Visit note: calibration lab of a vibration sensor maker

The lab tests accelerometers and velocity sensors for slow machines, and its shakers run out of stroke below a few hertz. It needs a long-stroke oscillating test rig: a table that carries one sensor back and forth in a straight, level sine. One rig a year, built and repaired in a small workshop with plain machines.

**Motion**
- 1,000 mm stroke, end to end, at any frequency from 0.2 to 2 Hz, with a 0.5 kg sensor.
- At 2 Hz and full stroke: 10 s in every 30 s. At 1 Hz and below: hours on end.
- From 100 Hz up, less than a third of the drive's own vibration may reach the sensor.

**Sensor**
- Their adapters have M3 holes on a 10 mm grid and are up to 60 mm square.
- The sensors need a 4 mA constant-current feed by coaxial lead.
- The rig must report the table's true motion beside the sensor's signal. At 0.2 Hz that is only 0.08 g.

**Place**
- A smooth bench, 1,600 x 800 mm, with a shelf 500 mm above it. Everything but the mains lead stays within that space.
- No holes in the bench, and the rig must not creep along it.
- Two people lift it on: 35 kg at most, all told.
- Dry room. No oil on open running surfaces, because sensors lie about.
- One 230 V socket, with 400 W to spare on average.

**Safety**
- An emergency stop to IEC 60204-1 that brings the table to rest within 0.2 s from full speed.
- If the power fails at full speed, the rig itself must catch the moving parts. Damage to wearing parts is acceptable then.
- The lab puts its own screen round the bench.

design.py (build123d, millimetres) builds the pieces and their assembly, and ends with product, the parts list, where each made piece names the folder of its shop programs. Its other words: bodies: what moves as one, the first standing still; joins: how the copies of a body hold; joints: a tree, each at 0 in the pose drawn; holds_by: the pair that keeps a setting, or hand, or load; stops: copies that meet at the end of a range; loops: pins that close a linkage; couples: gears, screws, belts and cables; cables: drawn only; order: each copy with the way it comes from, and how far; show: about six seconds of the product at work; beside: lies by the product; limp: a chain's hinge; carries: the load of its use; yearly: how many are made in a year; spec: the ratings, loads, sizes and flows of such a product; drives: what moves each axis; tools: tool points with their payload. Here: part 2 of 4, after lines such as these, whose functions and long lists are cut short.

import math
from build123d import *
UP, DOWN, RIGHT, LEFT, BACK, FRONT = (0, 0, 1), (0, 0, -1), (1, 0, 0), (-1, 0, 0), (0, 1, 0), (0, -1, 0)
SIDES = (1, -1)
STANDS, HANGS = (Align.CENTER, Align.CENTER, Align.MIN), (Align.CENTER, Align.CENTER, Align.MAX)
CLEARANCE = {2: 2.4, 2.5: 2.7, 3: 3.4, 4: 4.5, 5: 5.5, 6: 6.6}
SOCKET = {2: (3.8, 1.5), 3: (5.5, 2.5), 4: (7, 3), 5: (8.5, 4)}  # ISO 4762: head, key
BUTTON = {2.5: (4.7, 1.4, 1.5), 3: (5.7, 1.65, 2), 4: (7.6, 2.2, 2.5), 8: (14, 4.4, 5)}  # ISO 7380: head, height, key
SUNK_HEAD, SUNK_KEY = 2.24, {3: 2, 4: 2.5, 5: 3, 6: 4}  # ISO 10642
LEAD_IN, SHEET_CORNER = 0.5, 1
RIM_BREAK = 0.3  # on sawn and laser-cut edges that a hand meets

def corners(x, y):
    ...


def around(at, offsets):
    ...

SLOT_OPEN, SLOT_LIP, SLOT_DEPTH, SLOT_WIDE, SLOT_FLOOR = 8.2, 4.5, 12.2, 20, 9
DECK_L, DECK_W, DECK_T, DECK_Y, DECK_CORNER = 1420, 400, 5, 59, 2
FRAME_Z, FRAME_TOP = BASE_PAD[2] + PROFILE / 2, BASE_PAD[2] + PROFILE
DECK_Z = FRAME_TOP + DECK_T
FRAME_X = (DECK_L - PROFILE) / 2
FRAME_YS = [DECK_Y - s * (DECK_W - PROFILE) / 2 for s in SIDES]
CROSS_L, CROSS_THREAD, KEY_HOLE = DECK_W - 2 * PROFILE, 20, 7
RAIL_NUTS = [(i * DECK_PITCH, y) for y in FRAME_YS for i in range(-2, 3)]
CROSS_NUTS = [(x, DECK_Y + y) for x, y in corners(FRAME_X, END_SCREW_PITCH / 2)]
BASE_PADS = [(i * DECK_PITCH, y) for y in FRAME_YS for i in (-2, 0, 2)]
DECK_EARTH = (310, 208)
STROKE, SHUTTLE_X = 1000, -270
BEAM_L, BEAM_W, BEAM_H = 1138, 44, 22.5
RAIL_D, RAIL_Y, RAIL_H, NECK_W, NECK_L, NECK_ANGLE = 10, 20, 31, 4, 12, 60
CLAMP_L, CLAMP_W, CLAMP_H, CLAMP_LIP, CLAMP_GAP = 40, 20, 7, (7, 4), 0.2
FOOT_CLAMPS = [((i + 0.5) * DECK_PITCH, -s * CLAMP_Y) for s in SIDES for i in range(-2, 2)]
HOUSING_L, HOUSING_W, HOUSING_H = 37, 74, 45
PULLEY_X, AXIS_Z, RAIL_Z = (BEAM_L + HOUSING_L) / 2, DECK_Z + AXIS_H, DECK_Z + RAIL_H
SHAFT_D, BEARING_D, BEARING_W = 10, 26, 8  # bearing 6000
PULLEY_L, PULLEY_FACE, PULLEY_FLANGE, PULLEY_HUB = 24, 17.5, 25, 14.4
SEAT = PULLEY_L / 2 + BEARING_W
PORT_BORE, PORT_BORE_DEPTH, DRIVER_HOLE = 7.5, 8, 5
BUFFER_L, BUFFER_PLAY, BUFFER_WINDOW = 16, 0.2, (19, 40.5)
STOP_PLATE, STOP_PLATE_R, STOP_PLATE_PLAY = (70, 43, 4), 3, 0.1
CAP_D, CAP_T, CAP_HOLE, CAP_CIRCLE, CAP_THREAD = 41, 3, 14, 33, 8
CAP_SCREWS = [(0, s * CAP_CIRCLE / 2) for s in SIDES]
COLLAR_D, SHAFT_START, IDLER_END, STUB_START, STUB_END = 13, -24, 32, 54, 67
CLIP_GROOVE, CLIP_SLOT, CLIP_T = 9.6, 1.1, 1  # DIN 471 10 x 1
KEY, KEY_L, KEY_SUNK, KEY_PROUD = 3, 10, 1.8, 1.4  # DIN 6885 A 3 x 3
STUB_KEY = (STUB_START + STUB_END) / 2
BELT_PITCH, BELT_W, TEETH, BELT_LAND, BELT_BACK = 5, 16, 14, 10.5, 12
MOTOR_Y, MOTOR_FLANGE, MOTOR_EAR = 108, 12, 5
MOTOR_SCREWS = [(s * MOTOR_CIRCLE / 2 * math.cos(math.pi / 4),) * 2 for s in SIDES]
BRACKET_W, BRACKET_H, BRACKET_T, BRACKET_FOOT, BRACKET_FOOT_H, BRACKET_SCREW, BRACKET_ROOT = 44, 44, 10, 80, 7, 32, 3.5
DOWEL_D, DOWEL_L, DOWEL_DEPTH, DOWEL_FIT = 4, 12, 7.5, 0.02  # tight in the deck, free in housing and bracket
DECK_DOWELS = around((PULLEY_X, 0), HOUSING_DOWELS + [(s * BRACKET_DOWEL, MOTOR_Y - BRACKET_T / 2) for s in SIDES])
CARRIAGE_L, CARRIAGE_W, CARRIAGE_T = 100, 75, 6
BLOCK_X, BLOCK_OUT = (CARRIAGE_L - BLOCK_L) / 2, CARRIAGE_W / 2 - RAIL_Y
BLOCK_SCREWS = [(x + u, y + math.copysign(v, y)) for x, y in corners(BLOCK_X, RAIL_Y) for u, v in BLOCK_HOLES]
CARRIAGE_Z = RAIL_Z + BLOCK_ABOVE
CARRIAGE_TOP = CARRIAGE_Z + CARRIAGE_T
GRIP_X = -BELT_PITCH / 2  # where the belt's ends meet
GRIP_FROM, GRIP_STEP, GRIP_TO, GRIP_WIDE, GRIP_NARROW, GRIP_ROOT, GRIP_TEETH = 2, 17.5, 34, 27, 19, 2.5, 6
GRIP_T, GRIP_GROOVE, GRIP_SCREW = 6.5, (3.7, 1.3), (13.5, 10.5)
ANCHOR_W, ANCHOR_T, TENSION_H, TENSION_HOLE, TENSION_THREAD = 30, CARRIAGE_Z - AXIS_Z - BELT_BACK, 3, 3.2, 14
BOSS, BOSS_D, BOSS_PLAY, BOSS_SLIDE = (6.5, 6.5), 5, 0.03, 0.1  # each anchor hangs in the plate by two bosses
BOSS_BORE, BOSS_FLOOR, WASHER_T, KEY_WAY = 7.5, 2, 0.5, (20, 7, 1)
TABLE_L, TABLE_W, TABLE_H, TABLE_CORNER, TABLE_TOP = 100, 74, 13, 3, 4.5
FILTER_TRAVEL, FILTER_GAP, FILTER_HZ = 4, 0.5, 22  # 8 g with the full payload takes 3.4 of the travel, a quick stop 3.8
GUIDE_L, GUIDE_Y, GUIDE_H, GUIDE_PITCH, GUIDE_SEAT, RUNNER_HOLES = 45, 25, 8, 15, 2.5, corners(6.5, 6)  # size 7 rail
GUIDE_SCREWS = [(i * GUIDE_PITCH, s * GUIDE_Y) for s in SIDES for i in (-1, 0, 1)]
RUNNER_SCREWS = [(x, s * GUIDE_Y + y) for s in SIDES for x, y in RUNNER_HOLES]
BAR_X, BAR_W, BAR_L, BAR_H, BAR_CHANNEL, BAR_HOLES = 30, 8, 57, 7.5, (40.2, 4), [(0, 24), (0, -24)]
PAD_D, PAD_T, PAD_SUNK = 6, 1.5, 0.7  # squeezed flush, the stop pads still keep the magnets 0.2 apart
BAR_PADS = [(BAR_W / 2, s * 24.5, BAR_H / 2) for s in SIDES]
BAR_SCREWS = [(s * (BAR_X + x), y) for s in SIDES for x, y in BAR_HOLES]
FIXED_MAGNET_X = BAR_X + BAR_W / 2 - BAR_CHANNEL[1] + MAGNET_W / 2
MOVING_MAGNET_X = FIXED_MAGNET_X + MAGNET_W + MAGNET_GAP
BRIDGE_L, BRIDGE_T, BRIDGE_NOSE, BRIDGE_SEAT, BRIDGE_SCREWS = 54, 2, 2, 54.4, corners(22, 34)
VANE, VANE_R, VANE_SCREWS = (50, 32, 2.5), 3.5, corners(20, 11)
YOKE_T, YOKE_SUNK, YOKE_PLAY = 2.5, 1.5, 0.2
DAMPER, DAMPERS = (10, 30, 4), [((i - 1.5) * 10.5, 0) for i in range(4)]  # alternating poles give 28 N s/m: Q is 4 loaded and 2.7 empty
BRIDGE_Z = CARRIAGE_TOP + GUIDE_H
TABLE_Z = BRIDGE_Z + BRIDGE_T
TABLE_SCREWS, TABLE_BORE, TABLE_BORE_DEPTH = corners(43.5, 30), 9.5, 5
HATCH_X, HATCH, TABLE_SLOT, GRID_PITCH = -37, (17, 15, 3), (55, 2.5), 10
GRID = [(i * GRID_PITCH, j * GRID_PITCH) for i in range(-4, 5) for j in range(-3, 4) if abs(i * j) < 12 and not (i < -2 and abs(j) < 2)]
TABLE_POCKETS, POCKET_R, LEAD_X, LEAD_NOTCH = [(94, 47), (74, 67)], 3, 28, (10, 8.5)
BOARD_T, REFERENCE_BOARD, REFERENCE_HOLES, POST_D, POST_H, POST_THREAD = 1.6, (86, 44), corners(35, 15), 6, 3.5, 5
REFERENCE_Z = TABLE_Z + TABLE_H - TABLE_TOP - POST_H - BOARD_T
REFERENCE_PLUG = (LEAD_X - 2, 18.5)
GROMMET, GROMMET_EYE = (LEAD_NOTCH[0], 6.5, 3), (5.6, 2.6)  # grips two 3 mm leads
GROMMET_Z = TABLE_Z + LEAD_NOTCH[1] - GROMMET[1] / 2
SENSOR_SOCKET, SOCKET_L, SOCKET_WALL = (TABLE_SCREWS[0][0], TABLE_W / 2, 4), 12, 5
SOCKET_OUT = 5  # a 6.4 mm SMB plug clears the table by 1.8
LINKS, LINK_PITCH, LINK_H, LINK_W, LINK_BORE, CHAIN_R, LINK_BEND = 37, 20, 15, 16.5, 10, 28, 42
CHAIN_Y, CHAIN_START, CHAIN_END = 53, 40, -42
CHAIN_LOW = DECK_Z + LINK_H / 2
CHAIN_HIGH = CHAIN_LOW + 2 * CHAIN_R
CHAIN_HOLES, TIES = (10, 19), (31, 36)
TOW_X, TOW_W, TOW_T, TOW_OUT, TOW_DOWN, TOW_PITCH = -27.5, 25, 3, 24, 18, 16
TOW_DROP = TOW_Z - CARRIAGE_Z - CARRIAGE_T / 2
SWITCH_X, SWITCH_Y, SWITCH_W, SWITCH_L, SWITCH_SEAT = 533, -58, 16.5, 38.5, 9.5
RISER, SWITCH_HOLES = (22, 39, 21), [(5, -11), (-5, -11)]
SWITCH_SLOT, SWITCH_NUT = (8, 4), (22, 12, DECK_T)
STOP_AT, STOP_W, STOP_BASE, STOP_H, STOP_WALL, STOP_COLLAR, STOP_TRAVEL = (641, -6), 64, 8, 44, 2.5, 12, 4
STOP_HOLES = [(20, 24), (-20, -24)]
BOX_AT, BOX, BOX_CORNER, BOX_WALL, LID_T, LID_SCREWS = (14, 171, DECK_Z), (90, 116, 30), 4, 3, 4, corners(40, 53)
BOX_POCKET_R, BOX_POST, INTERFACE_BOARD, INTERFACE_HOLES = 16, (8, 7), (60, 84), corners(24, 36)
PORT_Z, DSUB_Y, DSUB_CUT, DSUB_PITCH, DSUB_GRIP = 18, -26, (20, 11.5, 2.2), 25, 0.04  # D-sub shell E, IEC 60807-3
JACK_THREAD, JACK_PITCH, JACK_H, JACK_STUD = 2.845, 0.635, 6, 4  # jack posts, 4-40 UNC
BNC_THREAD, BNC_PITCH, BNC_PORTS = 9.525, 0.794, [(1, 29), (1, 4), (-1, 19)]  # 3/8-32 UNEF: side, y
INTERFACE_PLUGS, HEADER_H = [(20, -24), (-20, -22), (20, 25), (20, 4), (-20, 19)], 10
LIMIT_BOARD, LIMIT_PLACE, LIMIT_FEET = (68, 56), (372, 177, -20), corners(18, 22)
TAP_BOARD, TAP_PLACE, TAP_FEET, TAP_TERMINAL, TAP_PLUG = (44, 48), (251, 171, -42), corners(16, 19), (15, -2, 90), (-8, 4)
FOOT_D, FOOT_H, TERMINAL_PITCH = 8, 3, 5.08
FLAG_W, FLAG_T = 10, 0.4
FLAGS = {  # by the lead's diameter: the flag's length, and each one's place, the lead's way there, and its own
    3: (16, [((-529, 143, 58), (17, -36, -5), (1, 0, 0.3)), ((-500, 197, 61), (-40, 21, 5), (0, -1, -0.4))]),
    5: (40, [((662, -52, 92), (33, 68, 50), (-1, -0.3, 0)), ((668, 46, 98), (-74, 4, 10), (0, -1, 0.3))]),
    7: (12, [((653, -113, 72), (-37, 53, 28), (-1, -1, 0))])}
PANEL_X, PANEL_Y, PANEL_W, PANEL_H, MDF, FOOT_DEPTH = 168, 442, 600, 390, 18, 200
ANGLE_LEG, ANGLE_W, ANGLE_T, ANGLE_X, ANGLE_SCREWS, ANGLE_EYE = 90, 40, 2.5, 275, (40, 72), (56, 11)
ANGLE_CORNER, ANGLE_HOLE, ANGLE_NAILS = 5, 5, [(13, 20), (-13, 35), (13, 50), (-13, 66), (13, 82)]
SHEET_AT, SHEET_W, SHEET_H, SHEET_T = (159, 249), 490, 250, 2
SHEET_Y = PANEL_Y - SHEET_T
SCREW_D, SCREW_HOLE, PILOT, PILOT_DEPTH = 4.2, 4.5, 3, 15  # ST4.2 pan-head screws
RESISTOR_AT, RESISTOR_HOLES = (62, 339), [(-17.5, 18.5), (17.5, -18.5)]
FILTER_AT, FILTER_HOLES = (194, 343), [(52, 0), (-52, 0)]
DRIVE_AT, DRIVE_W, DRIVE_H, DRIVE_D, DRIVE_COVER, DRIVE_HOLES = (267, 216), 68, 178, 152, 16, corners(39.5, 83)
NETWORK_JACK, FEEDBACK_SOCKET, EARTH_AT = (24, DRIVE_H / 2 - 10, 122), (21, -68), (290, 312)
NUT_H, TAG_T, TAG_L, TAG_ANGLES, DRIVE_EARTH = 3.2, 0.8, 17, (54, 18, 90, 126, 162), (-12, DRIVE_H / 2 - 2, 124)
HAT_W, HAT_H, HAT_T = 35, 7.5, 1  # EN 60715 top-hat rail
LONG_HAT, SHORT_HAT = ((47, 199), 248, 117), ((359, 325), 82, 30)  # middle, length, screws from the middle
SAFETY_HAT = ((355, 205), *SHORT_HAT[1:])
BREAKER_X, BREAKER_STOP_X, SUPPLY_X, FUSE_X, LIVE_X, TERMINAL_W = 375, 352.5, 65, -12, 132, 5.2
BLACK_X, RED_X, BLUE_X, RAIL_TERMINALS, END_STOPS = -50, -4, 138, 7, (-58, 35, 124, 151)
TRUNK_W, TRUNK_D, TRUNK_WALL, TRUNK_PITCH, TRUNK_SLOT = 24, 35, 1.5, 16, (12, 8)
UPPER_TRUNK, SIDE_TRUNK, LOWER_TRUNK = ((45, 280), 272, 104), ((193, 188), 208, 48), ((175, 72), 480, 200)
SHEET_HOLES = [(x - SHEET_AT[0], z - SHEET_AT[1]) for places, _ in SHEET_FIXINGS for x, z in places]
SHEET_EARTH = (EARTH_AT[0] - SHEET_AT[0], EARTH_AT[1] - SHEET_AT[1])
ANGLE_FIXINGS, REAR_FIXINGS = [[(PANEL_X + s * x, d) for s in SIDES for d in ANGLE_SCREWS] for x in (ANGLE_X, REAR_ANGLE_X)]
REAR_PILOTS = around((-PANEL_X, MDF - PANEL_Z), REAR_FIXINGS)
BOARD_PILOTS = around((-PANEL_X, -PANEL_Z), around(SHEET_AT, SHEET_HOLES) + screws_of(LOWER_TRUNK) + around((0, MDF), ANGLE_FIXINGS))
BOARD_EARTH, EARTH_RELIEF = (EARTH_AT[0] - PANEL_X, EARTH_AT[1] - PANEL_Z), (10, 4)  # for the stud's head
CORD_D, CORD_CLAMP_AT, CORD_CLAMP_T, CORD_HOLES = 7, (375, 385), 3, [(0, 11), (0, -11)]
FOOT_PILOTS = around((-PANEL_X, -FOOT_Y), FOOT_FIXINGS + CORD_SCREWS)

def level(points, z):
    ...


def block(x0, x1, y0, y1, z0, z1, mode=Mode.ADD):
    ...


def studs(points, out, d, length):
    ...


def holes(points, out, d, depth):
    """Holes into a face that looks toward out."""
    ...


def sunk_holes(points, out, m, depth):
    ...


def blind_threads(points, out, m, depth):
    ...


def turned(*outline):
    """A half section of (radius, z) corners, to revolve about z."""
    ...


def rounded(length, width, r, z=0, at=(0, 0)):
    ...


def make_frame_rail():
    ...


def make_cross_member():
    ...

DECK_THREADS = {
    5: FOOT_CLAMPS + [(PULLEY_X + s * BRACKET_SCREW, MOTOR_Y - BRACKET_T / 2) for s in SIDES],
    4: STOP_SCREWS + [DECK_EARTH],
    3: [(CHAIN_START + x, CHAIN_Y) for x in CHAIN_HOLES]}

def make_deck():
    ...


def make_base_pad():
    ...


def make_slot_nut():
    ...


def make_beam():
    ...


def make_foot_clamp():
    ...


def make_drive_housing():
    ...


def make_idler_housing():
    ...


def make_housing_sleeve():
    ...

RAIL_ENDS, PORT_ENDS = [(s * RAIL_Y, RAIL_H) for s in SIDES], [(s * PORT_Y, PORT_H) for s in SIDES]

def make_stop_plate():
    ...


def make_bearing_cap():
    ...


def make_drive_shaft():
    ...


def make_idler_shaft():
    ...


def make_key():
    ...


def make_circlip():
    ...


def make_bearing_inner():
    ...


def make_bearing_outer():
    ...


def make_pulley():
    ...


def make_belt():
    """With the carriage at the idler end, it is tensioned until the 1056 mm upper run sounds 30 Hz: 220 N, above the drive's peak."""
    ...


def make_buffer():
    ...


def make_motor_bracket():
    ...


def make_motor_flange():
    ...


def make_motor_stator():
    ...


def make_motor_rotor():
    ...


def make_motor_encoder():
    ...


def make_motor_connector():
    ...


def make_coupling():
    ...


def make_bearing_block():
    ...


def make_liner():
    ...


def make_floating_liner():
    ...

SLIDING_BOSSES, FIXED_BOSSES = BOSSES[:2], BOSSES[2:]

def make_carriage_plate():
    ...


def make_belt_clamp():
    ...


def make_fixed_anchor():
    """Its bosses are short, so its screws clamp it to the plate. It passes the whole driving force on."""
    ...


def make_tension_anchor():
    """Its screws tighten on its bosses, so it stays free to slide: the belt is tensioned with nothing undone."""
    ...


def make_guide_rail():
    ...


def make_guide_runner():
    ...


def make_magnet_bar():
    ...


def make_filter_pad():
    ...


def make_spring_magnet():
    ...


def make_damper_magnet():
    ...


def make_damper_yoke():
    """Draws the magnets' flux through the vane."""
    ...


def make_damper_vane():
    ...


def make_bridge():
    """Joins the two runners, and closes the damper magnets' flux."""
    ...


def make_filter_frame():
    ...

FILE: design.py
def make_sensor_table():
    ceiling = TABLE_H - TABLE_TOP
    with BuildPart() as table:
        extrude(rounded(TABLE_L, TABLE_W, TABLE_CORNER), amount=TABLE_H)
        for pocket in TABLE_POCKETS:
            extrude(rounded(*pocket, POCKET_R), amount=ceiling, mode=Mode.SUBTRACT)
        Box(TABLE_SLOT[0], TABLE_W, TABLE_SLOT[1], align=STANDS, mode=Mode.SUBTRACT)
        with Locations((LEAD_X, TABLE_W / 2, 0)):
            Box(LEAD_NOTCH[0], LEAD_NOTCH[0], LEAD_NOTCH[1], align=STANDS, mode=Mode.SUBTRACT)
        studs(level(REFERENCE_HOLES, ceiling), DOWN, POST_D, POST_H)
        blind_threads(level(REFERENCE_HOLES, ceiling - POST_H), DOWN, 2.5, POST_THREAD)
        extrude(rounded(*HATCH, at=(HATCH_X, 0)), amount=TABLE_H, mode=Mode.SUBTRACT)
        holes(level(GRID, TABLE_H), UP, 3, TABLE_TOP)
        holes([SENSOR_SOCKET], BACK, 3, SOCKET_WALL)
        with Locations(*level(TABLE_SCREWS, TABLE_H)):
            CounterBoreHole(CLEARANCE[5] / 2, TABLE_BORE / 2, TABLE_BORE_DEPTH)
    return table.part


def make_lead_grommet():
    with BuildPart() as grommet:
        with BuildSketch():
            Rectangle(*GROMMET[:2])
            SlotOverall(*GROMMET_EYE, mode=Mode.SUBTRACT)
        extrude(amount=GROMMET[2])
    return grommet.part


def make_sensor_socket():
    with BuildPart() as socket:
        Box(6, 6, SOCKET_OUT + 3, align=STANDS)
        studs([(0, 0, -3.5)], UP, 3, SOCKET_L + 3.5)  # stud and cable ferrule
        studs([(0, -3, SOCKET_OUT)], FRONT, 3.7, 4.5)  # SMB, IEC 60169-10
    return socket.part


def circuit_board(size, places=(), hole=0):
    with BuildPart() as board:
        Box(*size, BOARD_T, align=STANDS)
        if places:
            holes(level(places, BOARD_T), UP, hole, BOARD_T)
    return board.part


def make_reference_board():
    return circuit_board(REFERENCE_BOARD, REFERENCE_HOLES, CLEARANCE[2.5])


def make_reference_plug():
    with BuildPart() as plug:
        block(-3, 3, -1.7, 2.6, 0, 2.9)
        block(-2.5, 2.5, 2.6, 5, 0.2, 2.8)
    return plug.part


# ---------------------------------------------------------------- Cable chain

def chain_sides(outline, eye=None, stud=None):
    """Both cheeks of a link. The eye laps over the stud of the link before, and the slanted ends limit the bend."""
    inner, outer, lap = LINK_BORE / 2, LINK_W / 2, 10
    middle = (inner + outer) / 2
    with BuildPart() as sides:
        with BuildSketch(Plane.XZ.offset(-outer)):
            Polygon(*outline, align=None)
        extrude(amount=outer - inner, dir=FRONT)
        if eye is not None:
            holes([(eye, inner, 0)], FRONT, lap + 0.3, middle + 0.1 - inner)
            studs([(eye, outer, 0)], FRONT, lap, outer - middle - 0.1)
            holes([(eye, outer, 0)], BACK, 4.2, outer)
        if stud is not None:
            holes([(stud, outer, 0)], BACK, lap + 0.3, outer - middle)
            studs([(stud, inner, 0)], BACK, lap, middle - inner)
            studs([(stud, middle, 0)], BACK, 4, 1.4)
        mirror(about=Plane.XZ)
    return sides.part


LINK_RAKE = LINK_H / 2 * math.tan(math.radians(LINK_BEND / 2))


def make_chain_link():
    h, p, w = LINK_H / 2, LINK_PITCH, LINK_BORE / 2
    sides = chain_sides([(0, h), (0, 0), (LINK_RAKE, -h), (p - LINK_RAKE, -h), (p, 0), (p, h)], eye=0, stud=p)
    with BuildPart() as link:
        add(sides)
        block(3, p - 3, -w, w, h - 2, h)
        block(6, p - 6, -w, w, -h, 2 - h)
    return link.part


def make_chain_fixed_end():
    h, w = LINK_H / 2, LINK_BORE / 2
    sides = chain_sides([(0, h), (-25, h), (-25, h - 4), (-10, -h), (-LINK_RAKE, -h), (0, 0)], stud=0)
    with BuildPart() as end:
        add(sides)
        block(-25, -3, -w, w, h - 2, h)
        block(-25, -23, -w, w, 1.5, h)
        block(-40, -23, -3, 3, 1.5, 3.5)  # tongue for the ties
        block(-40, -38.5, -4.5, 4.5, 1.5, 3.5)
        holes([(-x, 0, h) for x in CHAIN_HOLES], UP, CLEARANCE[3], 2)
    return end.part


def make_chain_moving_end():
    h, w = LINK_H / 2, LINK_BORE / 2
    sides = chain_sides([(0, h), (0, 0), (LINK_RAKE, -h), (26, -h), (26, -1.5), (14, h)], eye=0)
    with BuildPart() as end:
        add(sides)
        block(6, 26, -w, w, -h, 2 - h)
        block(24, 26, -w, w, -h, -1.5)
        block(24, 40, -3, 3, -3.5, -1.5)  # tongue for the ties
        block(38.5, 40, -4.5, 4.5, -3.5, -1.5)
        holes([(x, 0, -h) for x in CHAIN_HOLES], DOWN, CLEARANCE[3], 2)
    return end.part


def make_cable_tie():
    with BuildPart() as tie:
        with BuildSketch(Plane.YZ):
            with Locations((0, -0.9)):
                RectangleRounded(8, 7.2, 1.5)
                Rectangle(6, 5.2, mode=Mode.SUBTRACT)
        extrude(amount=1.25, both=True)
        block(-2.2, 2.2, -2.2, 2.2, 2.5, 6)
    return tie.part


def make_tow_bracket():
    with BuildPart() as bracket:
        with BuildSketch(Plane.YZ) as section:
            Polygon((0, 0), (0, -TOW_DOWN), (TOW_T, -TOW_DOWN), (TOW_T, -TOW_T), (TOW_OUT, -TOW_T), (TOW_OUT, 0), align=None)
            fillet(section.vertices().sort_by_distance((TOW_T, -TOW_T, 0))[0], TOW_T)
            fillet(section.vertices().sort_by_distance((0, 0, 0))[0], 2 * TOW_T)
        extrude(amount=TOW_W / 2, both=True)
        holes([(s * TOW_PITCH / 2, 0, -TOW_DROP) for s in SIDES], FRONT, CLEARANCE[3], TOW_T)
        holes(TOW_THREADS, UP, 3, TOW_T)
    return bracket.part


TOW_THREADS = [(CHAIN_END + x - TOW_X, CHAIN_Y - CARRIAGE_W / 2, 0) for x in CHAIN_HOLES]


def chain_pins(shuttle_x):
    """(x, z) of every pin: along the deck, round the bend, and back to the shuttle."""
    def on_track(s, bend):
        low = CHAIN_START - bend
        turn = min(max(s - low, 0) / CHAIN_R, math.pi)
        return bend + max(low - s, 0, s - low - math.pi * CHAIN_R) - CHAIN_R * math.sin(turn), CHAIN_LOW + CHAIN_R * (1 - math.cos(turn))

    bend = (CHAIN_START + shuttle_x + CHAIN_END + math.pi * CHAIN_R - LINKS * LINK_PITCH) / 2
    for _ in range(5):
        s, pins = 0, [on_track(0, bend)]
        for _ in range(LINKS):
            for _ in range(8):
                s += LINK_PITCH - math.dist(on_track(s, bend), pins[-1])
            pins.append(on_track(s, bend))
        bend += (shuttle_x + CHAIN_END - pins[-1][0]) / 2
    return pins


def chain_headings(shuttle_x):
    """How far each link has turned from lying on the deck."""
    pins = chain_pins(shuttle_x)
    return [math.degrees(math.atan2(abs(b[1] - a[1]), a[0] - b[0])) for a, b in zip(pins, pins[1:])]


def chain_bends(shuttle_x):
    """The angle of each link to the one before it."""
    headings = chain_headings(shuttle_x)
    return [b - a for a, b in zip([0] + headings, headings)]


# ---------------------------------------------------------------- On the deck

def make_switch_riser():
    with BuildPart() as riser:
        extrude(rounded(*RISER[:2], 1), amount=RISER[2])
        holes(level(SWITCH_HOLES, 0), DOWN, CLEARANCE[3] + 0.2, RISER[2])
    return riser.part


def make_switch_nut():
    with BuildPart() as nut:
        extrude(rounded(*SWITCH_NUT[:2], DECK_CORNER), amount=SWITCH_NUT[2])
        holes([(x, 0, 0) for x, _ in SWITCH_HOLES], DOWN, 3, SWITCH_NUT[2])
    return nut.part


def make_limit_switch():
    with BuildPart() as switch:
        Box(SWITCH_W, SWITCH_L, SWITCH_W, align=STANDS)
        fillet(switch.edges().filter_by(Axis.Y), 0.8)
        for x, y in SWITCH_HOLES:
            extrude(rounded(12, 7.5, 3, SWITCH_SEAT, (1.5 * x, y)), amount=SWITCH_W, mode=Mode.SUBTRACT)
        holes(level(SWITCH_HOLES, 0), DOWN, 3.2, SWITCH_SEAT)
        extrude(rounded(12, 21, 1, SWITCH_W, (0, 6)), amount=-0.4, mode=Mode.SUBTRACT)
        holes([(0, 2, SWITCH_W)], UP, 4, 1.2)  # lamp window
        studs([(0, -SWITCH_L / 2, SWITCH_W / 2)], FRONT, 7, 2)
    return switch.part


def make_stop_base():
    with BuildPart() as base:
        extrude(rounded(STOP_W, STOP_W, 5), amount=STOP_BASE)
        extrude(rounded(STOP_W - 2 * STOP_WALL, STOP_W - 2 * STOP_WALL, 3, STOP_WALL), amount=STOP_BASE, mode=Mode.SUBTRACT)
        holes(level(STOP_HOLES, 0), DOWN, CLEARANCE[4], STOP_WALL)
        block(-14, 14, -STOP_W / 2, 2 - STOP_W / 2, 0, 2, Mode.SUBTRACT)  # notch under the front edge
    return base.part


def make_stop_cover():
    with BuildPart() as cover:
        extrude(rounded(STOP_W, STOP_W, 5, STOP_BASE), amount=STOP_H - STOP_BASE)
        fillet(cover.edges().group_by(Axis.Z)[-1], 2)
        extrude(rounded(STOP_W - 2 * STOP_WALL, STOP_W - 2 * STOP_WALL, 3), amount=STOP_H - STOP_WALL, mode=Mode.SUBTRACT)
        holes([(0, 0, STOP_H)], UP, 22.2, STOP_WALL)
        holes(level(corners(25.5, 25.5), STOP_H), UP, 6, 1.5)
        revolve(turned((28, STOP_H), (28, STOP_H - 0.5), (29.5, STOP_H - 0.5), (29.5, STOP_H)), Axis.Z, mode=Mode.SUBTRACT)  # rim of the legend seat
        holes([(0, STOP_W / 2, STOP_H / 2)], BACK, 12, STOP_WALL)
    return cover.part


def make_stop_gland():
    with BuildPart() as gland:
        revolve(turned((2.6, -6), (6, -6), (6, 0), (8, 0), (8, 12), (5, 16), (2.6, 16)), Axis.Z)
    return gland.part


def make_stop_collar():
    with BuildPart() as collar:
        studs([(0, 0, STOP_H)], UP, 29.5, STOP_COLLAR)
        fillet(collar.edges().sort_by(Axis.Z)[-1], 1.2)
        studs([(0, 0, STOP_H)], DOWN, 22, 10)
        block(-15, 15, -14, 14, 12, STOP_H - STOP_WALL)  # two normally closed contacts
        holes([(0, 0, STOP_H + STOP_COLLAR)], UP, 18.2, 10 + STOP_TRAVEL)
    return collar.part


def make_stop_head():
    z = STOP_H + STOP_COLLAR
    with BuildPart() as head:
        revolve(turned((0, z - 10), (9, z - 10), (9, z + STOP_TRAVEL), (14, z + STOP_TRAVEL), (15, z + 11), (20, z + 13), (20, z + 19), (0, z + 22)), Axis.Z)
        fillet(head.edges().filter_by(GeomType.CIRCLE).sort_by(Axis.Z)[-1], 3)
    return head.part


def make_interface_box():
    length, width, height = BOX
    with BuildPart() as box:
        extrude(rounded(length, width, BOX_CORNER), amount=height)
        extrude(rounded(length - 2 * BOX_WALL, width - 2 * BOX_WALL, BOX_POCKET_R, BOX_WALL), amount=height, mode=Mode.SUBTRACT)
        studs(level(INTERFACE_HOLES, 0), UP, *BOX_POST)
        holes(level(INTERFACE_HOLES, 0), DOWN, 3, BOX_POST[1])
        blind_threads(level(LID_SCREWS, height), UP, 3, CAP_THREAD)
        for s in SIDES:
            with BuildSketch(Plane.YZ.offset(s * length / 2)):
                with Locations((DSUB_Y, PORT_Z)):
                    RectangleRounded(*DSUB_CUT)
            extrude(amount=-s * BOX_WALL, mode=Mode.SUBTRACT)
            holes(dsub_screws(s), (s, 0, 0), 3, 2 * BOX_WALL)
        for s, y in BNC_PORTS:
            holes([(s * length / 2, y, PORT_Z)], (s, 0, 0), BNC_THREAD, BOX_WALL)
    return box.part


def dsub_screws(side, out=0):
    return [(side * (BOX[0] / 2 + out), DSUB_Y + s * DSUB_PITCH / 2, PORT_Z) for s in SIDES]


def make_box_lid():
    with BuildPart() as lid:
        extrude(rounded(*BOX[:2], BOX_CORNER), amount=LID_T)
        sunk_holes(level(LID_SCREWS, LID_T), UP, 3, LID_T)
    return lid.part


def make_interface_board():
    return circuit_board(INTERFACE_BOARD, INTERFACE_HOLES, 3.2)


def make_limit_board():
    return circuit_board(LIMIT_BOARD)


def make_tap_board():
    return circuit_board(TAP_BOARD)


def dsub_shell(z, less=0):
    with BuildSketch(Plane.XY.offset(z)) as shell:
        Trapezoid(17.6 - less, 8.3 - less, 80)
        fillet(shell.vertices(), 2)
    return shell.sketch


def make_dsub_socket():
    with BuildPart() as socket:
        extrude(rounded(31, 12.5, 1), amount=1)
        extrude(rounded(19, 10.5, 2.5), amount=-8)
        extrude(dsub_shell(1), amount=6)
        holes(jack_places(1), UP, 3.2, 1)
    return socket.part


def make_jack_post():
    with BuildPart() as post:
        with BuildSketch():
            RegularPolygon(2.4, 6, major_radius=False)
        extrude(amount=JACK_H)
        studs([(0, 0, 0)], DOWN, 3, JACK_STUD)
        holes([(0, 0, JACK_H)], UP, JACK_THREAD, JACK_H - 1)
    return post.part


def jack_places(z):
    return [(s * DSUB_PITCH / 2, 0, z) for s in SIDES]


def dsub_mouth():
    """A plug's shell, and the tips of its two locking screws."""
    extrude(dsub_shell(0, -1), amount=JACK_H)
    extrude(dsub_shell(0, DSUB_GRIP), amount=JACK_H, mode=Mode.SUBTRACT)
    studs(jack_places(JACK_H), DOWN, JACK_THREAD, JACK_STUD)


def hood_outline():
    with BuildSketch(Plane.XZ) as outline:
        Polygon((-16.5, JACK_H), (16.5, JACK_H), (16.5, 26), (8, 40), (-8, 40), (-16.5, 26), align=None)
    return outline.sketch


def make_dsub_plug():
    with BuildPart() as plug:
        extrude(hood_outline(), amount=7.5, both=True)
        chamfer(plug.edges(), 1)
        dsub_mouth()
        studs(jack_places(26), UP, 5, 12)  # thumb screws
    return plug.part


def make_serial_adapter():
    back = JACK_H + 7
    with BuildPart() as adapter:
        extrude(rounded(31, 13, 2, JACK_H), amount=back - JACK_H)
        dsub_mouth()
        extrude(dsub_shell(back), amount=JACK_H)
        extrude(dsub_shell(back + 1, 1), amount=JACK_H, mode=Mode.SUBTRACT)
        studs(jack_places(back), UP, 5, JACK_H)
    return adapter.part


def make_bnc_socket():
    with BuildPart() as socket:
        revolve(turned((0, -11), (1, -11), (1, -7), (BNC_THREAD / 2, -7), (BNC_THREAD / 2, 0), (6.5, 0), (6.5, 2), (4.8, 2), (4.8, 13), (0, 13)), Axis.Z)
    return socket.part


def make_bnc_plug():
    with BuildPart() as plug:
        revolve(turned((0, 13), (4.8, 13), (4.8, 4), (6.5, 4), (6.5, 12), (7.2, 12), (7.2, 18), (4.5, 19), (3, 30), (0, 30)), Axis.Z)
    return plug.part


def make_board_terminal():
    poles = [i * TERMINAL_PITCH for i in (-1, 0, 1)]
    with BuildPart() as terminal:
        Box(3 * TERMINAL_PITCH, 9.8, 14, align=STANDS)
        chamfer(terminal.edges().filter_by(Axis.X).group_by(Axis.Z)[-1], 2)
        holes([(x, 0, 14) for x in poles], UP, 3.6, 2.5)
        holes([(x, -4.9, 5) for x in poles], FRONT, 3, 1)
    return terminal.part


def board_plug(poles):
    with BuildPart() as plug:
        Box(2.5 * poles + 2.4, 5.8, 7, align=STANDS)
        Box(2.5 * poles + 0.8, 4.2, HEADER_H, align=STANDS)
    return plug.part


def make_signal_plug():
    return board_plug(2)


def make_data_plug():
    return board_plug(5)


def make_serial_plug():
    return board_plug(6)


def make_board_foot():
    with BuildPart() as foot:
        Cone(FOOT_D / 2 - 0.65, FOOT_D / 2, FOOT_H, align=HANGS)
    return foot.part


def make_encoder_coupler():
    with BuildPart() as coupler:
        with Locations((0, 22.5, 0), (0, -22.5, 0)):
            Box(32, 42, 16, align=STANDS)
        fillet(coupler.edges(), 3)
        block(-13, 13, -3, 3, 3, 13)
        holes(level(corners(9, 28), 16), UP, 4.5, 2)
    return coupler.part


def make_sensor_plug():
    with BuildPart() as plug:
        revolve(turned((0, 8), (8, 8), (8, 0), (11, 0), (11, 17), (9, 17), (9, 25), (4, 27), (3, 33), (0, 33)), Axis.Z)
        with PolarLocations(11, 12):  # grip of the coupling nut
            Box(1.6, 2.6, 34, mode=Mode.SUBTRACT)
    return plug.part


def make_network_plug():
    with BuildPart() as plug:
        Box(12, 9, 14, align=STANDS)
        with Locations((0, 0, 14)):
            Cone(4.4, 3, 9, align=STANDS)
        block(-2, 2, 4.5, 5, 1, 4)  # latch
        block(-2, 2, 4.5, 6.5, 9, 14)
    return plug.part


def make_mains_coupler():
    with BuildPart() as coupler:
        with Locations((25, 0, 0), (-25, 0, 0)):
            Box(49, 36, 28, align=STANDS)
        fillet(coupler.edges(), 4)
        block(-3, 3, -13, 13, 5, 23)
    return coupler.part


def make_mains_plug():
    with BuildPart() as plug:  # BS 1363
        with BuildSketch() as outline:
            Trapezoid(52, 48, 78)
            fillet(outline.vertices(), 8)
        extrude(amount=22)
        block(-2, 2, 7, 15, 22, 44.7)
        for s in SIDES:
            block(s * 7.9, s * 14.3, -13.2, -9.2, 22, 39.7)
    return plug.part


def make_earth_tag():
    with BuildPart() as tag:
        Cylinder(4.2, TAG_T, align=STANDS)
        block(0, 9, -2, 2, 0, TAG_T)
        studs([(TAG_L, 0, 2.5)], LEFT, 5, 9)
        holes([(0, 0, 0)], DOWN, 4.3, TAG_T)
    return tag.part


def cable_flag(d):
    with BuildPart() as flag:
        with BuildSketch():
            Circle(d / 2 + FLAG_T)
            Rectangle(FLAGS[d][0], FLAG_T, align=(Align.MIN, Align.CENTER))
            Circle(d / 2, mode=Mode.SUBTRACT)
        extrude(amount=FLAG_W / 2, both=True)
    return flag.part


def make_ferrule():
    with BuildPart() as ferrule:
        revolve(turned((1.25, 0), (2, 0), (3, 2), (3, 8), (1.8, 8)), Axis.Z)
    return ferrule.part


# ---------------------------------------------------------------- Control panel; its units lie on z = 0 and face +z

def make_panel_board():
    with BuildPart() as board:
        Box(PANEL_W, PANEL_H, MDF, align=HANGS)
        holes(level(BOARD_PILOTS, 0), UP, PILOT, PILOT_DEPTH)
        holes(level(REAR_PILOTS, 0), UP, PILOT, MDF)
        holes(level([BOARD_EARTH], 0), UP, *EARTH_RELIEF)
    return board.part


def make_panel_foot():
    with BuildPart() as foot:
        Box(PANEL_W, FOOT_DEPTH, MDF, align=HANGS)
        holes(level(FOOT_PILOTS, 0), UP, PILOT, PILOT_DEPTH)
    return foot.part


ANGLE_HOLES = [(0, d, ANGLE_HOLE) for d in ANGLE_SCREWS] + [(x, d, ANGLE_HOLE - 1) for x, d in ANGLE_NAILS] + [(0, *ANGLE_EYE)]


def make_angle_bracket():
    t = ANGLE_T
    with BuildPart() as bracket:
        with BuildSketch(Plane.YZ) as section:
            Polygon((0, 0), (0, ANGLE_LEG), (-t, ANGLE_LEG), (-t, t), (-ANGLE_LEG, t), (-ANGLE_LEG, 0), align=None)
            fillet(section.vertices().sort_by_distance((-t, t, 0))[0], t)
            fillet(section.vertices().sort_by_distance((0, 0, 0))[0], 2 * t)
        extrude(amount=ANGLE_W / 2, both=True)
        fillet([edge for edge in bracket.edges() if math.isclose(edge.length, t)], ANGLE_CORNER)
        for x, along, d in ANGLE_HOLES:
            holes([(x, 0, along)], BACK, d, t)
            holes([(-x, -along, 0)], DOWN, d, t)
    return bracket.part


def make_mounting_sheet():
    with BuildPart() as sheet:
        extrude(rounded(SHEET_W, SHEET_H, SHEET_CORNER), amount=SHEET_T)
        chamfer(sheet.faces().filter_by(Axis.Z).edges(), RIM_BREAK)
        holes(level(SHEET_HOLES + [SHEET_EARTH], 0), DOWN, SCREW_HOLE, SHEET_T)
    return sheet.part


def make_cord_clamp():
    """Squeezes the mains cord's sheath by 0.8."""
    with BuildPart() as clamp:
        Box(10, CORD_D + 5, CORD_D + 2, align=STANDS)
        fillet(clamp.edges().filter_by(Axis.X).group_by(Axis.Z)[-1], 3)
        extrude(rounded(10, 32, 3), amount=CORD_CLAMP_T)
        Box(10, CORD_D, CORD_D - 0.8, align=STANDS, mode=Mode.SUBTRACT)
        holes(level(CORD_HOLES, 0), DOWN, SCREW_HOLE, CORD_CLAMP_T)
    return clamp.part


def hat_rail(_, length, screws):
    with BuildPart() as rail:
        Box(length, 27, HAT_H, align=STANDS)
        block(-length / 2, length / 2, -HAT_W / 2, HAT_W / 2, HAT_H - HAT_T, HAT_H)
        block(-length, length, HAT_T - 13.5, 13.5 - HAT_T, HAT_T, HAT_H, Mode.SUBTRACT)
        holes([(s * screws, 0, 0) for s in SIDES], DOWN, SCREW_HOLE, HAT_T)
    return rail.part


def make_long_hat_rail():
    return hat_rail(*LONG_HAT)


def make_short_hat_rail():
    return hat_rail(*SHORT_HAT)


def trunking(_, length, screws):
    with BuildPart() as duct:
        Box(length, TRUNK_W, TRUNK_D - TRUNK_WALL, align=STANDS)
        block(-length, length, TRUNK_WALL - TRUNK_W / 2, TRUNK_W / 2 - TRUNK_WALL, TRUNK_WALL, TRUNK_D, Mode.SUBTRACT)
        with BuildSketch(Plane.XZ):
            with Locations((0, TRUNK_D / 2)), GridLocations(TRUNK_PITCH, 1, (length - TRUNK_PITCH) // (2 * TRUNK_PITCH) * 2 + 1, 1):
                SlotOverall(*TRUNK_SLOT, rotation=90)
        extrude(amount=TRUNK_W, both=True, mode=Mode.SUBTRACT)
        holes([(s * screws, 0, 0) for s in SIDES], DOWN, SCREW_HOLE, TRUNK_WALL)
    return duct.part


def trunking_lid(length):
    inside = TRUNK_W / 2 - TRUNK_WALL
    with BuildPart() as lid:
        block(-length / 2, length / 2, -TRUNK_W / 2, TRUNK_W / 2, TRUNK_D - TRUNK_WALL, TRUNK_D)
        for s in SIDES:
            block(-length / 2, length / 2, s * inside, s * (inside - 1), TRUNK_D - 5, TRUNK_D - TRUNK_WALL)
    return lid.part


def make_upper_trunking():
    return trunking(*UPPER_TRUNK)


def make_side_trunking():
    return trunking(*SIDE_TRUNK)


def make_lower_trunking():
    return trunking(*LOWER_TRUNK)


def make_upper_trunking_lid():
    return trunking_lid(UPPER_TRUNK[1])


def make_side_trunking_lid():
    return trunking_lid(SIDE_TRUNK[1])


def make_lower_trunking_lid():
    return trunking_lid(LOWER_TRUNK[1])


def rail_unit(*outline):
    """The side of a unit that snaps on the top-hat rail, from the (y, z) corners of its upper half."""
    edge, under = HAT_W / 2, HAT_H - HAT_T
    half = [(edge, HAT_H), (edge, under), (edge - 0.5, under), (edge, under - 2), (edge + 1.5, under - 2), (edge + 1.5, HAT_H), *outline]
    with BuildSketch(Plane.YZ) as side:
        Polygon(*half, *[(-y, z) for y, z in half[::-1]], align=None)
    return side.sketch


def make_rail_terminal():
    with BuildPart() as terminal:
        extrude(rail_unit((24, HAT_H), (24, 36), (16, 48), (4, 48), (4, 46)), amount=TERMINAL_W / 2 - 0.1, both=True)
        for s in SIDES:
            holes([(0, s * 10, 48)], UP, 3.6, 8)
            holes([(0, s * 24, 26)], (0, s, 0), 3.4, 1)
        holes([(0, 0, 46)], UP, 2.5, 12)
    return terminal.part


def terminal_jumper(poles):
    """The bright bar that links a row of terminals."""
    places = [(k * TERMINAL_W, 0, 46) for k in range(poles)]
    with BuildPart() as jumper:
        block(-2.3, places[-1][0] + 2.3, -3, 3, 46, 47)
        studs(places, DOWN, 2.54, 10)
        studs(places, UP, 4, 2.5)
        with Locations(*[(x, 0, z + 2.5) for x, _, z in places]):
            Box(0.6, 4, 1.6, mode=Mode.SUBTRACT)
    return jumper.part


def make_long_jumper():
    return terminal_jumper(RAIL_TERMINALS)


def make_short_jumper():
    return terminal_jumper(2)


def make_safety_relay():
    with BuildPart() as relay:
        extrude(rail_unit((49.5, HAT_H), (49.5, 76), (32, 76), (28, 95)), amount=11.25, both=True)
        holes([(x, s * 42, 76) for s in SIDES for x in (-7.5, -2.5, 2.5, 7.5)], UP, 3.6, 4)
        holes([(0, y, 95) for y in (-8, 0, 8)], UP, 3, 0.5)  # lamps
    return relay.part


def make_reset_button():
    with BuildPart() as button:
        extrude(rail_unit((42.5, HAT_H), (42.5, 50), (22.5, 52), (22.5, 68)), amount=4.5, both=True)
        holes([(0, s * 33, 52) for s in SIDES], UP, 5, 8)
        extrude(rounded(7, 14, 2, 68), amount=5)
    return button.part


def make_brake_fuse():
    with BuildPart() as holder:
        extrude(rail_unit((40.5, HAT_H), (40.5, 44), (22.5, 46), (22.5, 62)), amount=8.75, both=True)
        holes([(0, s * 32, 46) for s in SIDES], UP, 7, 8)
        block(-6, 6, 14, 23, 58, 62, Mode.SUBTRACT)  # grip of the fuse carrier
    return holder.part


def make_fuse_terminal():
    with BuildPart() as terminal:
        extrude(rail_unit((32, HAT_H), (32, 40), (28, 44), (28, 64)), amount=4, both=True)
        block(-2, 2, -6, 6, 61, 64, Mode.SUBTRACT)
        holes([(0, s * 20, 64) for s in SIDES], UP, 3.6, 8)
    return terminal.part


def make_end_stop():
    with BuildPart() as stop:
        extrude(rail_unit((22, HAT_H), (22, 30), (18, 40)), amount=4, both=True)
        holes([(0, 0, 40)], UP, 4.5, 8)
    return stop.part


def make_breaker():
    with BuildPart() as breaker:
        extrude(rail_unit((41.5, HAT_H), (41.5, 50), (22.5, 52), (22.5, 70)), amount=18, both=True)
        holes(level(corners(9, 32), 52), UP, 7, 8)
        block(-0.3, 0.3, -42, 42, 49, 70, Mode.SUBTRACT)
        studs([(-15, -6, 67), (3, -6, 67)], RIGHT, 16, 12)
        block(-17, 17, -16, -10, 70, 80)  # the two poles' common toggle
        for s in SIDES:
            holes([(s * 18, y, 30 + z) for y, z in corners(34, 14)], (s, 0, 0), 4, 1)  # rivets
    return breaker.part


def make_power_supply():
    with BuildPart() as supply:
        extrude(rail_unit((45, HAT_H), (45, 108), (42, 115)), amount=20.25, both=True)
        with Locations(*[Location((s * 20.25, 0, 115), (0, 45, 0)) for s in SIDES]):  # bevelled front
            Box(6, 90, 6, mode=Mode.SUBTRACT)
        for s in SIDES:
            block(-14, 14, s * 30, s * 46, 100, 116, Mode.SUBTRACT)
            with Locations((0, s * 45, 55)), GridLocations(5, 1, 6, 1):  # vents
                Box(2, 2, 70, mode=Mode.SUBTRACT)
        holes([(-8, 2, 115), (-8, -8, 115)], UP, 5, 2)  # lamp and trimmer
    return supply.part


def make_supply_terminal():
    with BuildPart() as terminal:
        Box(27, 13, 13, align=STANDS)
        holes([(x, 0, 13) for x in (-9, -3, 3, 9)], UP, 3.6, 3)
    return terminal.part


def make_brake_resistor():
    with BuildPart() as resistor:
        Box(65, 27, 24, align=STANDS)
        chamfer(resistor.edges().filter_by(Axis.X).group_by(Axis.Z)[-1], 3)
        with Locations(*[(0, s * 13.5, z) for s in SIDES for z in (8, 13, 18)], *[(0, s * 7.5, 24) for s in SIDES]):
            Box(65, 3, 2.4, mode=Mode.SUBTRACT)
        Box(65, 47.5, 3, align=STANDS)
        holes(level(corners(*RESISTOR_HOLES[0]), 0), DOWN, SCREW_HOLE, 3)
        studs([(-37, 0, 12)], RIGHT, 10, 74)
        studs([(-48, 0, 12)], RIGHT, 4, 96)
    return resistor.part


def make_resistor_sleeve():
    with BuildPart() as sleeve:
        revolve(turned((1.85, 37), (3.2, 37), (3.2, 48), (2.2, 50), (1.25, 50), (1.25, 48.2), (1.85, 48.2)), Axis.Z)
    return sleeve.part


def make_mains_filter():
    with BuildPart() as can:
        extrude(rounded(88, 52, 8), amount=60)
        fillet(can.edges().group_by(Axis.Z)[-1], 4)
        extrude(rounded(116, 20, 6), amount=1)
        holes(level(FILTER_HOLES, 0), DOWN, SCREW_HOLE, 1)
    return can.part


def make_filter_terminal():
    with BuildPart() as terminal:
        revolve(turned((0, 0), (5, 0), (5, 5), (4, 5), (4, 17), (2.5, 19), (2.5, 24), (0, 24)), Axis.Z)
    return terminal.part

def make_drive_body():
    depth = DRIVE_D - DRIVE_COVER
    with BuildPart() as body:
        extrude(rounded(90, DRIVE_H, 3), amount=2)
        block(-20, DRIVE_W / 2, 2 - DRIVE_H / 2, DRIVE_H / 2 - 2, 0, depth)
        with BuildSketch(*[Plane.XY.offset(z) for z in range(8, depth - 2, 7)]):  # cooling fins
            Polygon((-20, 86), (-30, 86), (-36, 74), (-44, 62), (-44, -62), (-36, -74), (-30, -86), (-20, -86), align=None)
        extrude(amount=2.5)
        with Locations((8, DRIVE_H / 2 - 2, 50), (8, 2 - DRIVE_H / 2, 50)), GridLocations(6, 1, 7, 1):
            Box(3, 3, 70, mode=Mode.SUBTRACT)
        holes(level(DRIVE_HOLES, 0), DOWN, SCREW_HOLE, 2)
        holes([DRIVE_EARTH], BACK, 4, CAP_THREAD)
        with Locations(NETWORK_JACK):  # RJ45
            block(-6, 6, 0, 8, -4.5, 4.5, Mode.SUBTRACT)
            block(-2.5, 2.5, 0, 4, -5.5, 0, Mode.SUBTRACT)
    return body.part


def make_drive_front():
    with BuildPart() as front:
        extrude(rounded(DRIVE_W, DRIVE_H, 5, DRIVE_D - DRIVE_COVER), amount=DRIVE_COVER)
        fillet(front.edges().group_by(Axis.Z)[-1], 3)
        for window in ((16, 25, 54, 72), (18, 23, 40, 48), (14, 25, 24, 36), (11, 25, 7, 20), (-2, 8, 76, 80), (2, 10, -84, -80)):
            block(*window, DRIVE_D - DRIVE_COVER, DRIVE_D, Mode.SUBTRACT)  # display, switches, USB and serial ports, catches
        with Locations(Location((*FEEDBACK_SOCKET, DRIVE_D), (0, 0, 90))):
            Box(31, 12.5, JACK_H, align=HANGS, mode=Mode.SUBTRACT)
    return front.part


def make_drive_screen_clamp():
    with BuildPart() as clamp:
        extrude(rounded(22, 26, 2), amount=24)
        block(-4, 4, -13, 13, 16, 24, Mode.SUBTRACT)
    return clamp.part


def terminal_plug(width, poles, pitch, height):
    with BuildPart() as plug:
        Box(width, poles * pitch, height, align=STANDS)
        chamfer(plug.edges().filter_by(Axis.Y).group_by(Axis.Z)[-1], 2)
        holes([(0, (k - (poles - 1) / 2) * pitch, height) for k in range(poles)], UP, 3.4, 4)
    return plug.part


def make_drive_power_plug():
    return terminal_plug(18, 11, TERMINAL_PITCH, 16)


def make_drive_signal_plug():
    return terminal_plug(18, 10, TERMINAL_PITCH, 22)


def make_drive_logic_plug():
    return terminal_plug(12, 4, TERMINAL_PITCH, 16)


# ---------------------------------------------------------------- Fasteners

def screw(head, d, length, key=0):
    """A screw from its head's outline; the shank points to -z. Without a key size it has a cross recess."""
    top = head[-1][1]
    with BuildPart() as part:
        revolve(turned((0, -length), (0.4 * d, -length), (d / 2, 0.1 * d - length), *head, (0, top)), Axis.Z)
        with BuildSketch(Plane.XY.offset(top)):
            if key:
                RegularPolygon(key / 2, 6, major_radius=False)
            else:
                Rectangle(d, d / 4)
                Rectangle(d / 4, d)
        extrude(amount=-0.4 * d, mode=Mode.SUBTRACT)
    return part.part


def cap_screw(d, length):
    head, key = SOCKET[d]
    return screw([(d / 2, 0), (head / 2, 0), (head / 2, 0.9 * d), (0.45 * head, d)], d, length, key)


def button_screw(d, length):
    head, height, key = BUTTON[d]
    return screw([(d / 2, 0), (head / 2, 0), (0.47 * head, 0.4 * height), (0.25 * head, height)], d, length, key)


def sunk_screw(d, length):
    return screw([(d / 2, (1 - SUNK_HEAD) * d / 2), (SUNK_HEAD * d / 2, 0)], d, length, SUNK_KEY[d])


def pan_screw(d, length):
    return screw([(d / 2, 0), (0.94 * d, 0), (0.94 * d, 0.4 * d), (0.6 * d, 0.8 * d)], d, length)


def make_anchor_washer():
    with BuildPart() as washer:
        Cylinder(3.5, WASHER_T, align=STANDS)
        Hole(1.6)
    return washer.part


def make_toothed_washer():
    with BuildPart() as washer:
        Cylinder(4, WASHER_T, align=STANDS)
        Hole(2.15)
        with PolarLocations(4, 8):
            Box(1.6, 1, 2, mode=Mode.SUBTRACT)
    return washer.part


def make_earth_nut():
    with BuildPart() as nut:
        with BuildSketch():
            RegularPolygon(3.5, 6, major_radius=False)
            Circle(2, mode=Mode.SUBTRACT)
        extrude(amount=NUT_H)
    return nut.part


def make_dowel():
    with BuildPart() as dowel:
        Cylinder(DOWEL_D / 2, DOWEL_L, align=STANDS)
        chamfer(dowel.edges().filter_by(GeomType.CIRCLE), 0.4)
    return dowel.part


# ---------------------------------------------------------------- Assembly

TO_FRONT, TO_BACK, TO_RIGHT, OVER = (90, 0, 0), (-90, 0, 0), (0, 90, 0), (180, 0, 0)


def spun(x, y, z, angle):
    return Location((x, y, z), (0, 0, angle))


def handed(x, y, z, side):
    """Turned half round about z on the negative side."""
    return spun(x, y, z, 0 if side > 0 else 180)


def on_sheet(x, z, out=0):
    return Location((x, SHEET_Y - out, z), TO_FRONT)


def on_box(side, y, out=0):
    return Location(BOX_AT) * Plane((side * (BOX[0] / 2 + out), y, PORT_Z), x_dir=(0, side, 0), z_dir=(side, 0, 0)).location


def on_beam_ends(out, places=((0, 0),)):
    """Places (across, height) that face away from either end of the beam."""
    ends = [Plane((s * (BEAM_L / 2 + out), 0, DECK_Z), x_dir=(0, s, 0), z_dir=(s, 0, 0)).location for s in SIDES]
    return [end * Pos(*place, 0) for end in ends for place in places]


def on_leads(d):
    return [Plane(at, x_dir=Vector(along).cross(Vector(way)).cross(Vector(along)), z_dir=along).location for at, along, way in FLAGS[d][1]]


def each(piece, places):
    return [(place if isinstance(place, Location) else Location(place)) * piece for place in places]


if __name__ == "__main__":
    shuttle, box = Location((SHUTTLE_X, 0, 0)), Location(BOX_AT)
    shafts = [Location((s * PULLEY_X, 0, AXIS_Z), TO_BACK) for s in SIDES]
    keyway = Location((SHAFT_D / 2 - KEY_SUNK, 0, 0), TO_RIGHT)
    bearings = [shaft * Pos(0, 0, z) for shaft in shafts for z in (PULLEY_L / 2, -SEAT)]
    motor, stop, drive = Location((PULLEY_X, MOTOR_Y, AXIS_Z), TO_FRONT), Location((*STOP_AT, DECK_Z)), on_sheet(*DRIVE_AT)
    blocks = [shuttle * handed(x, y, RAIL_Z, y) for x, y in corners(BLOCK_X, RAIL_Y)]
    guides = [(SHUTTLE_X, s * GUIDE_Y, CARRIAGE_TOP) for s in SIDES]
    grip, bars = shuttle * Pos(GRIP_X, 0, AXIS_Z), [shuttle * handed(s * BAR_X, 0, CARRIAGE_TOP, s) for s in SIDES]
    yoke_top = CARRIAGE_TOP - YOKE_SUNK + YOKE_T
    chain_end = shuttle * Pos(CHAIN_END, CHAIN_Y, CHAIN_HIGH)
    limit_board, tap_board = [spun(x, y, DECK_Z + FOOT_H, angle) for x, y, angle in (LIMIT_PLACE, TAP_PLACE)]
    headers = [box * spun(x, y, BOX_POST[1] + BOARD_T, 90) for x, y in INTERFACE_PLUGS]
    side_trunk, lower_trunk = on_sheet(*SIDE_TRUNK[0]) * Rot(0, 0, 90), on_sheet(*LOWER_TRUNK[0], -SHEET_T)
    stud, deck_earth, drive_earth = on_sheet(*EARTH_AT), spun(*DECK_EARTH, DECK_Z, 90), drive * Location(DRIVE_EARTH, TO_BACK) * Rot(0, 0, 90)
    safety_z = SAFETY_HAT[0][1]
    angle_screws = [on_sheet(x, MDF + d, ANGLE_T - SHEET_T) for x, d in ANGLE_FIXINGS] + [Location((x, PANEL_Y + MDF + ANGLE_T, MDF + d), TO_BACK) for x, d in REAR_FIXINGS]
    hat_z, terminal, hood = LONG_HAT[0][1], make_rail_terminal(), make_dsub_plug()

    def aboard(points, z):
        return level(around((SHUTTLE_X, 0), points), z)

    washers = aboard(SLIDING_BOSSES, CARRIAGE_Z + BOSS_FLOOR + BOSS_SLIDE) + aboard(FIXED_BOSSES, CARRIAGE_Z + BOSS_FLOOR)

    assembly = Compound(children=[
        Location((0, 0, FRAME_TOP)) * make_deck(),  # Deck-1
        *each(make_frame_rail(), [(0, y, FRAME_Z) for y in FRAME_YS]),  # Frame rail
        *each(make_base_pad(), level(BASE_PADS, 0)),  # Base pad
        *each(make_cross_member(), [spun(s * FRAME_X, DECK_Y, FRAME_Z, 90) for s in SIDES]),  # Cross member
        *each(button_screw(8, 20), [Location((x, DECK_Y + y, FRAME_Z), TO_BACK if y > 0 else TO_FRONT) for x, y in corners(FRAME_X, CROSS_L / 2 + SLOT_LIP)]),  # Frame screw
        *each(make_slot_nut(), level(RAIL_NUTS, FRAME_TOP - SLOT_LIP) + [spun(x, y, FRAME_TOP - SLOT_LIP, 90) for x, y in CROSS_NUTS]),  # Slot nut
        *each(sunk_screw(6, 16), level(RAIL_NUTS + CROSS_NUTS, DECK_Z)),  # Deck screw

        Location((0, 0, DECK_Z)) * make_beam(),  # Beam-1
        *each(make_foot_clamp(), [handed(x, y, DECK_Z, -y) for x, y in FOOT_CLAMPS]),  # Foot clamp
        *each(cap_screw(5, 12), level(FOOT_CLAMPS, DECK_Z + CLAMP_H) + level(DECK_THREADS[5][-2:], DECK_Z + BRACKET_FOOT_H)),  # Foot screw
        Location((PULLEY_X, 0, AXIS_Z)) * make_drive_housing(),  # Drive housing-1
        Location((-PULLEY_X, 0, AXIS_Z)) * make_idler_housing(),  # Idler housing-1
        *each(make_dowel(), level(DECK_DOWELS, FRAME_TOP)),  # Dowel
        *each(make_housing_sleeve(), on_beam_ends(STOP_PLATE[2], PORT_ENDS)),  # Housing sleeve
        *each(cap_screw(4, 40), on_beam_ends(HOUSING_L - PORT_BORE_DEPTH, PORT_ENDS)),  # Housing screw
        *each(make_stop_plate(), on_beam_ends(0)),  # Stop plate
        *each(sunk_screw(5, 20), on_beam_ends(STOP_PLATE[2], RAIL_ENDS)),  # Rail screw
        *each(make_buffer(), on_beam_ends(-BUFFER_L)),  # Buffer
        shafts[0] * make_drive_shaft(),  # Drive shaft-1
        shafts[1] * make_idler_shaft(),  # Idler shaft-1
        *each(make_pulley(), shafts),  # Pulley
        *each(make_key(), [shafts[0] * keyway, shafts[1] * keyway, shafts[0] * Pos(0, 0, STUB_KEY) * keyway]),  # Key
        *each(make_bearing_inner(), bearings),  # Bearing inner ring
        *each(make_bearing_outer(), bearings),  # Bearing outer ring
        *each(make_circlip(), [shaft * Pos(0, 0, -SEAT - CLIP_T) for shaft in shafts]),  # Circlip
        *each(make_bearing_cap(), [shaft * Pos(0, 0, HOUSING_W / 2) for shaft in shafts]),  # Bearing cap
        *each(sunk_screw(3, 10), [shaft * Pos(x, y, HOUSING_W / 2 + CAP_T) for shaft in shafts for x, y in CAP_SCREWS]),  # Cap screw
        Location((0, 0, AXIS_Z), TO_FRONT) * make_belt(),  # Belt-1
        shafts[0] * Pos(0, 0, STUB_START) * make_coupling(),  # Coupling-1
        motor * make_motor_bracket(),  # Motor bracket-1
        motor * make_motor_flange(),  # Motor flange-1
        motor * make_motor_stator(),  # Motor stator-1
        motor * make_motor_rotor(),  # Motor rotor-1
        motor * make_motor_encoder(),  # Motor encoder-1
        motor * make_motor_connector(),  # Motor connector-1
        *each(cap_screw(4, 14), [motor * Location((x, y, -MOTOR_EAR), OVER) for x, y in MOTOR_SCREWS]),  # Motor screw

        shuttle * Pos(0, 0, CARRIAGE_Z) * make_carriage_plate(),  # Carriage plate-1
        *each(make_bearing_block(), blocks),  # Bearing block
        *each(make_liner(), blocks[1::2]),  # Liner
        *each(make_floating_liner(), blocks[::2]),  # Floating liner
        *each(sunk_screw(4, 14), aboard(BLOCK_SCREWS, CARRIAGE_TOP)),  # Block screw
        grip * Pos(0, 0, BELT_BACK) * make_tension_anchor(),  # Tension anchor-1
        grip * spun(0, 0, BELT_BACK, 180) * make_fixed_anchor(),  # Fixed anchor-1
        *each(make_belt_clamp(), [grip * handed(0, 0, BELT_LAND - GRIP_T, s) for s in SIDES]),  # Belt clamp
        *each(sunk_screw(3, 14), [grip * Pos(x, y, BELT_BACK + ANCHOR_T) for x, y in corners(*GRIP_SCREW)]),  # Belt screw
        grip * Location((-GRIP_TO, 0, BELT_BACK + TENSION_H), (0, -90, 0)) * cap_screw(3, 45),  # Tension screw-1
        *each(make_anchor_washer(), washers),  # Anchor washer
        *each(button_screw(3, 6), [(x, y, z + WASHER_T) for x, y, z in washers]),  # Anchor screw
        *each(make_guide_rail(), guides),  # Guide rail
        *each(make_guide_runner(), guides),  # Guide runner
        *each(cap_screw(2, 8), aboard(GUIDE_SCREWS, CARRIAGE_TOP + GUIDE_SEAT)),  # Guide screw
        *each(make_magnet_bar(), bars),  # Magnet bar
        *each(make_filter_pad(), [bar * Location((x - PAD_SUNK, y, z), (0, -90, 0)) for bar in bars for x, y, z in BAR_PADS]),  # Filter pad
        *each(sunk_screw(3, 12), aboard(BAR_SCREWS, CARRIAGE_TOP + BAR_H)),  # Bar screw
        *each(make_spring_magnet(), aboard([(s * x, 0) for x in (FIXED_MAGNET_X, MOVING_MAGNET_X) for s in SIDES], CARRIAGE_TOP + FILTER_GAP)),  # Centring magnet
        shuttle * Pos(0, 0, CARRIAGE_TOP - YOKE_SUNK) * make_damper_yoke(),  # Damper yoke-1
        shuttle * Pos(0, 0, yoke_top) * make_damper_vane(),  # Damper vane-1
        *each(sunk_screw(3, 8), aboard(VANE_SCREWS, yoke_top + VANE[2])),  # Vane screw
        shuttle * Pos(0, 0, BRIDGE_Z) * make_bridge(),  # Bridge-1
        *each(make_damper_magnet(), aboard(DAMPERS, BRIDGE_Z - DAMPER[2])),  # Damper magnet
        *each(cap_screw(2, 4), aboard(RUNNER_SCREWS, TABLE_Z)),  # Runner screw
        shuttle * Pos(0, 0, CARRIAGE_TOP + FILTER_GAP) * make_filter_frame(),  # Filter frame-1
        *each(button_screw(3, 8), aboard(BRIDGE_SCREWS, TABLE_Z)),  # Bridge screw
        shuttle * Pos(0, 0, TABLE_Z) * make_sensor_table(),  # Sensor table-1
        *each(cap_screw(5, 16), aboard(TABLE_SCREWS, TABLE_Z + TABLE_H - TABLE_BORE_DEPTH)),  # Table screw
        shuttle * Pos(0, 0, TABLE_Z) * Location(SENSOR_SOCKET, TO_BACK) * make_sensor_socket(),  # Sensor socket-1
        shuttle * Location((LEAD_X, TABLE_W / 2, GROMMET_Z), TO_FRONT) * make_lead_grommet(),  # Lead grommet-1
        shuttle * Pos(0, 0, REFERENCE_Z) * make_reference_board(),  # Reference board-1
        shuttle * Pos(*REFERENCE_PLUG, REFERENCE_Z + BOARD_T) * make_reference_plug(),  # Reference plug-1
        *each(button_screw(2.5, 5), [Location(p, OVER) for p in aboard(REFERENCE_HOLES, REFERENCE_Z)]),  # Reference screw
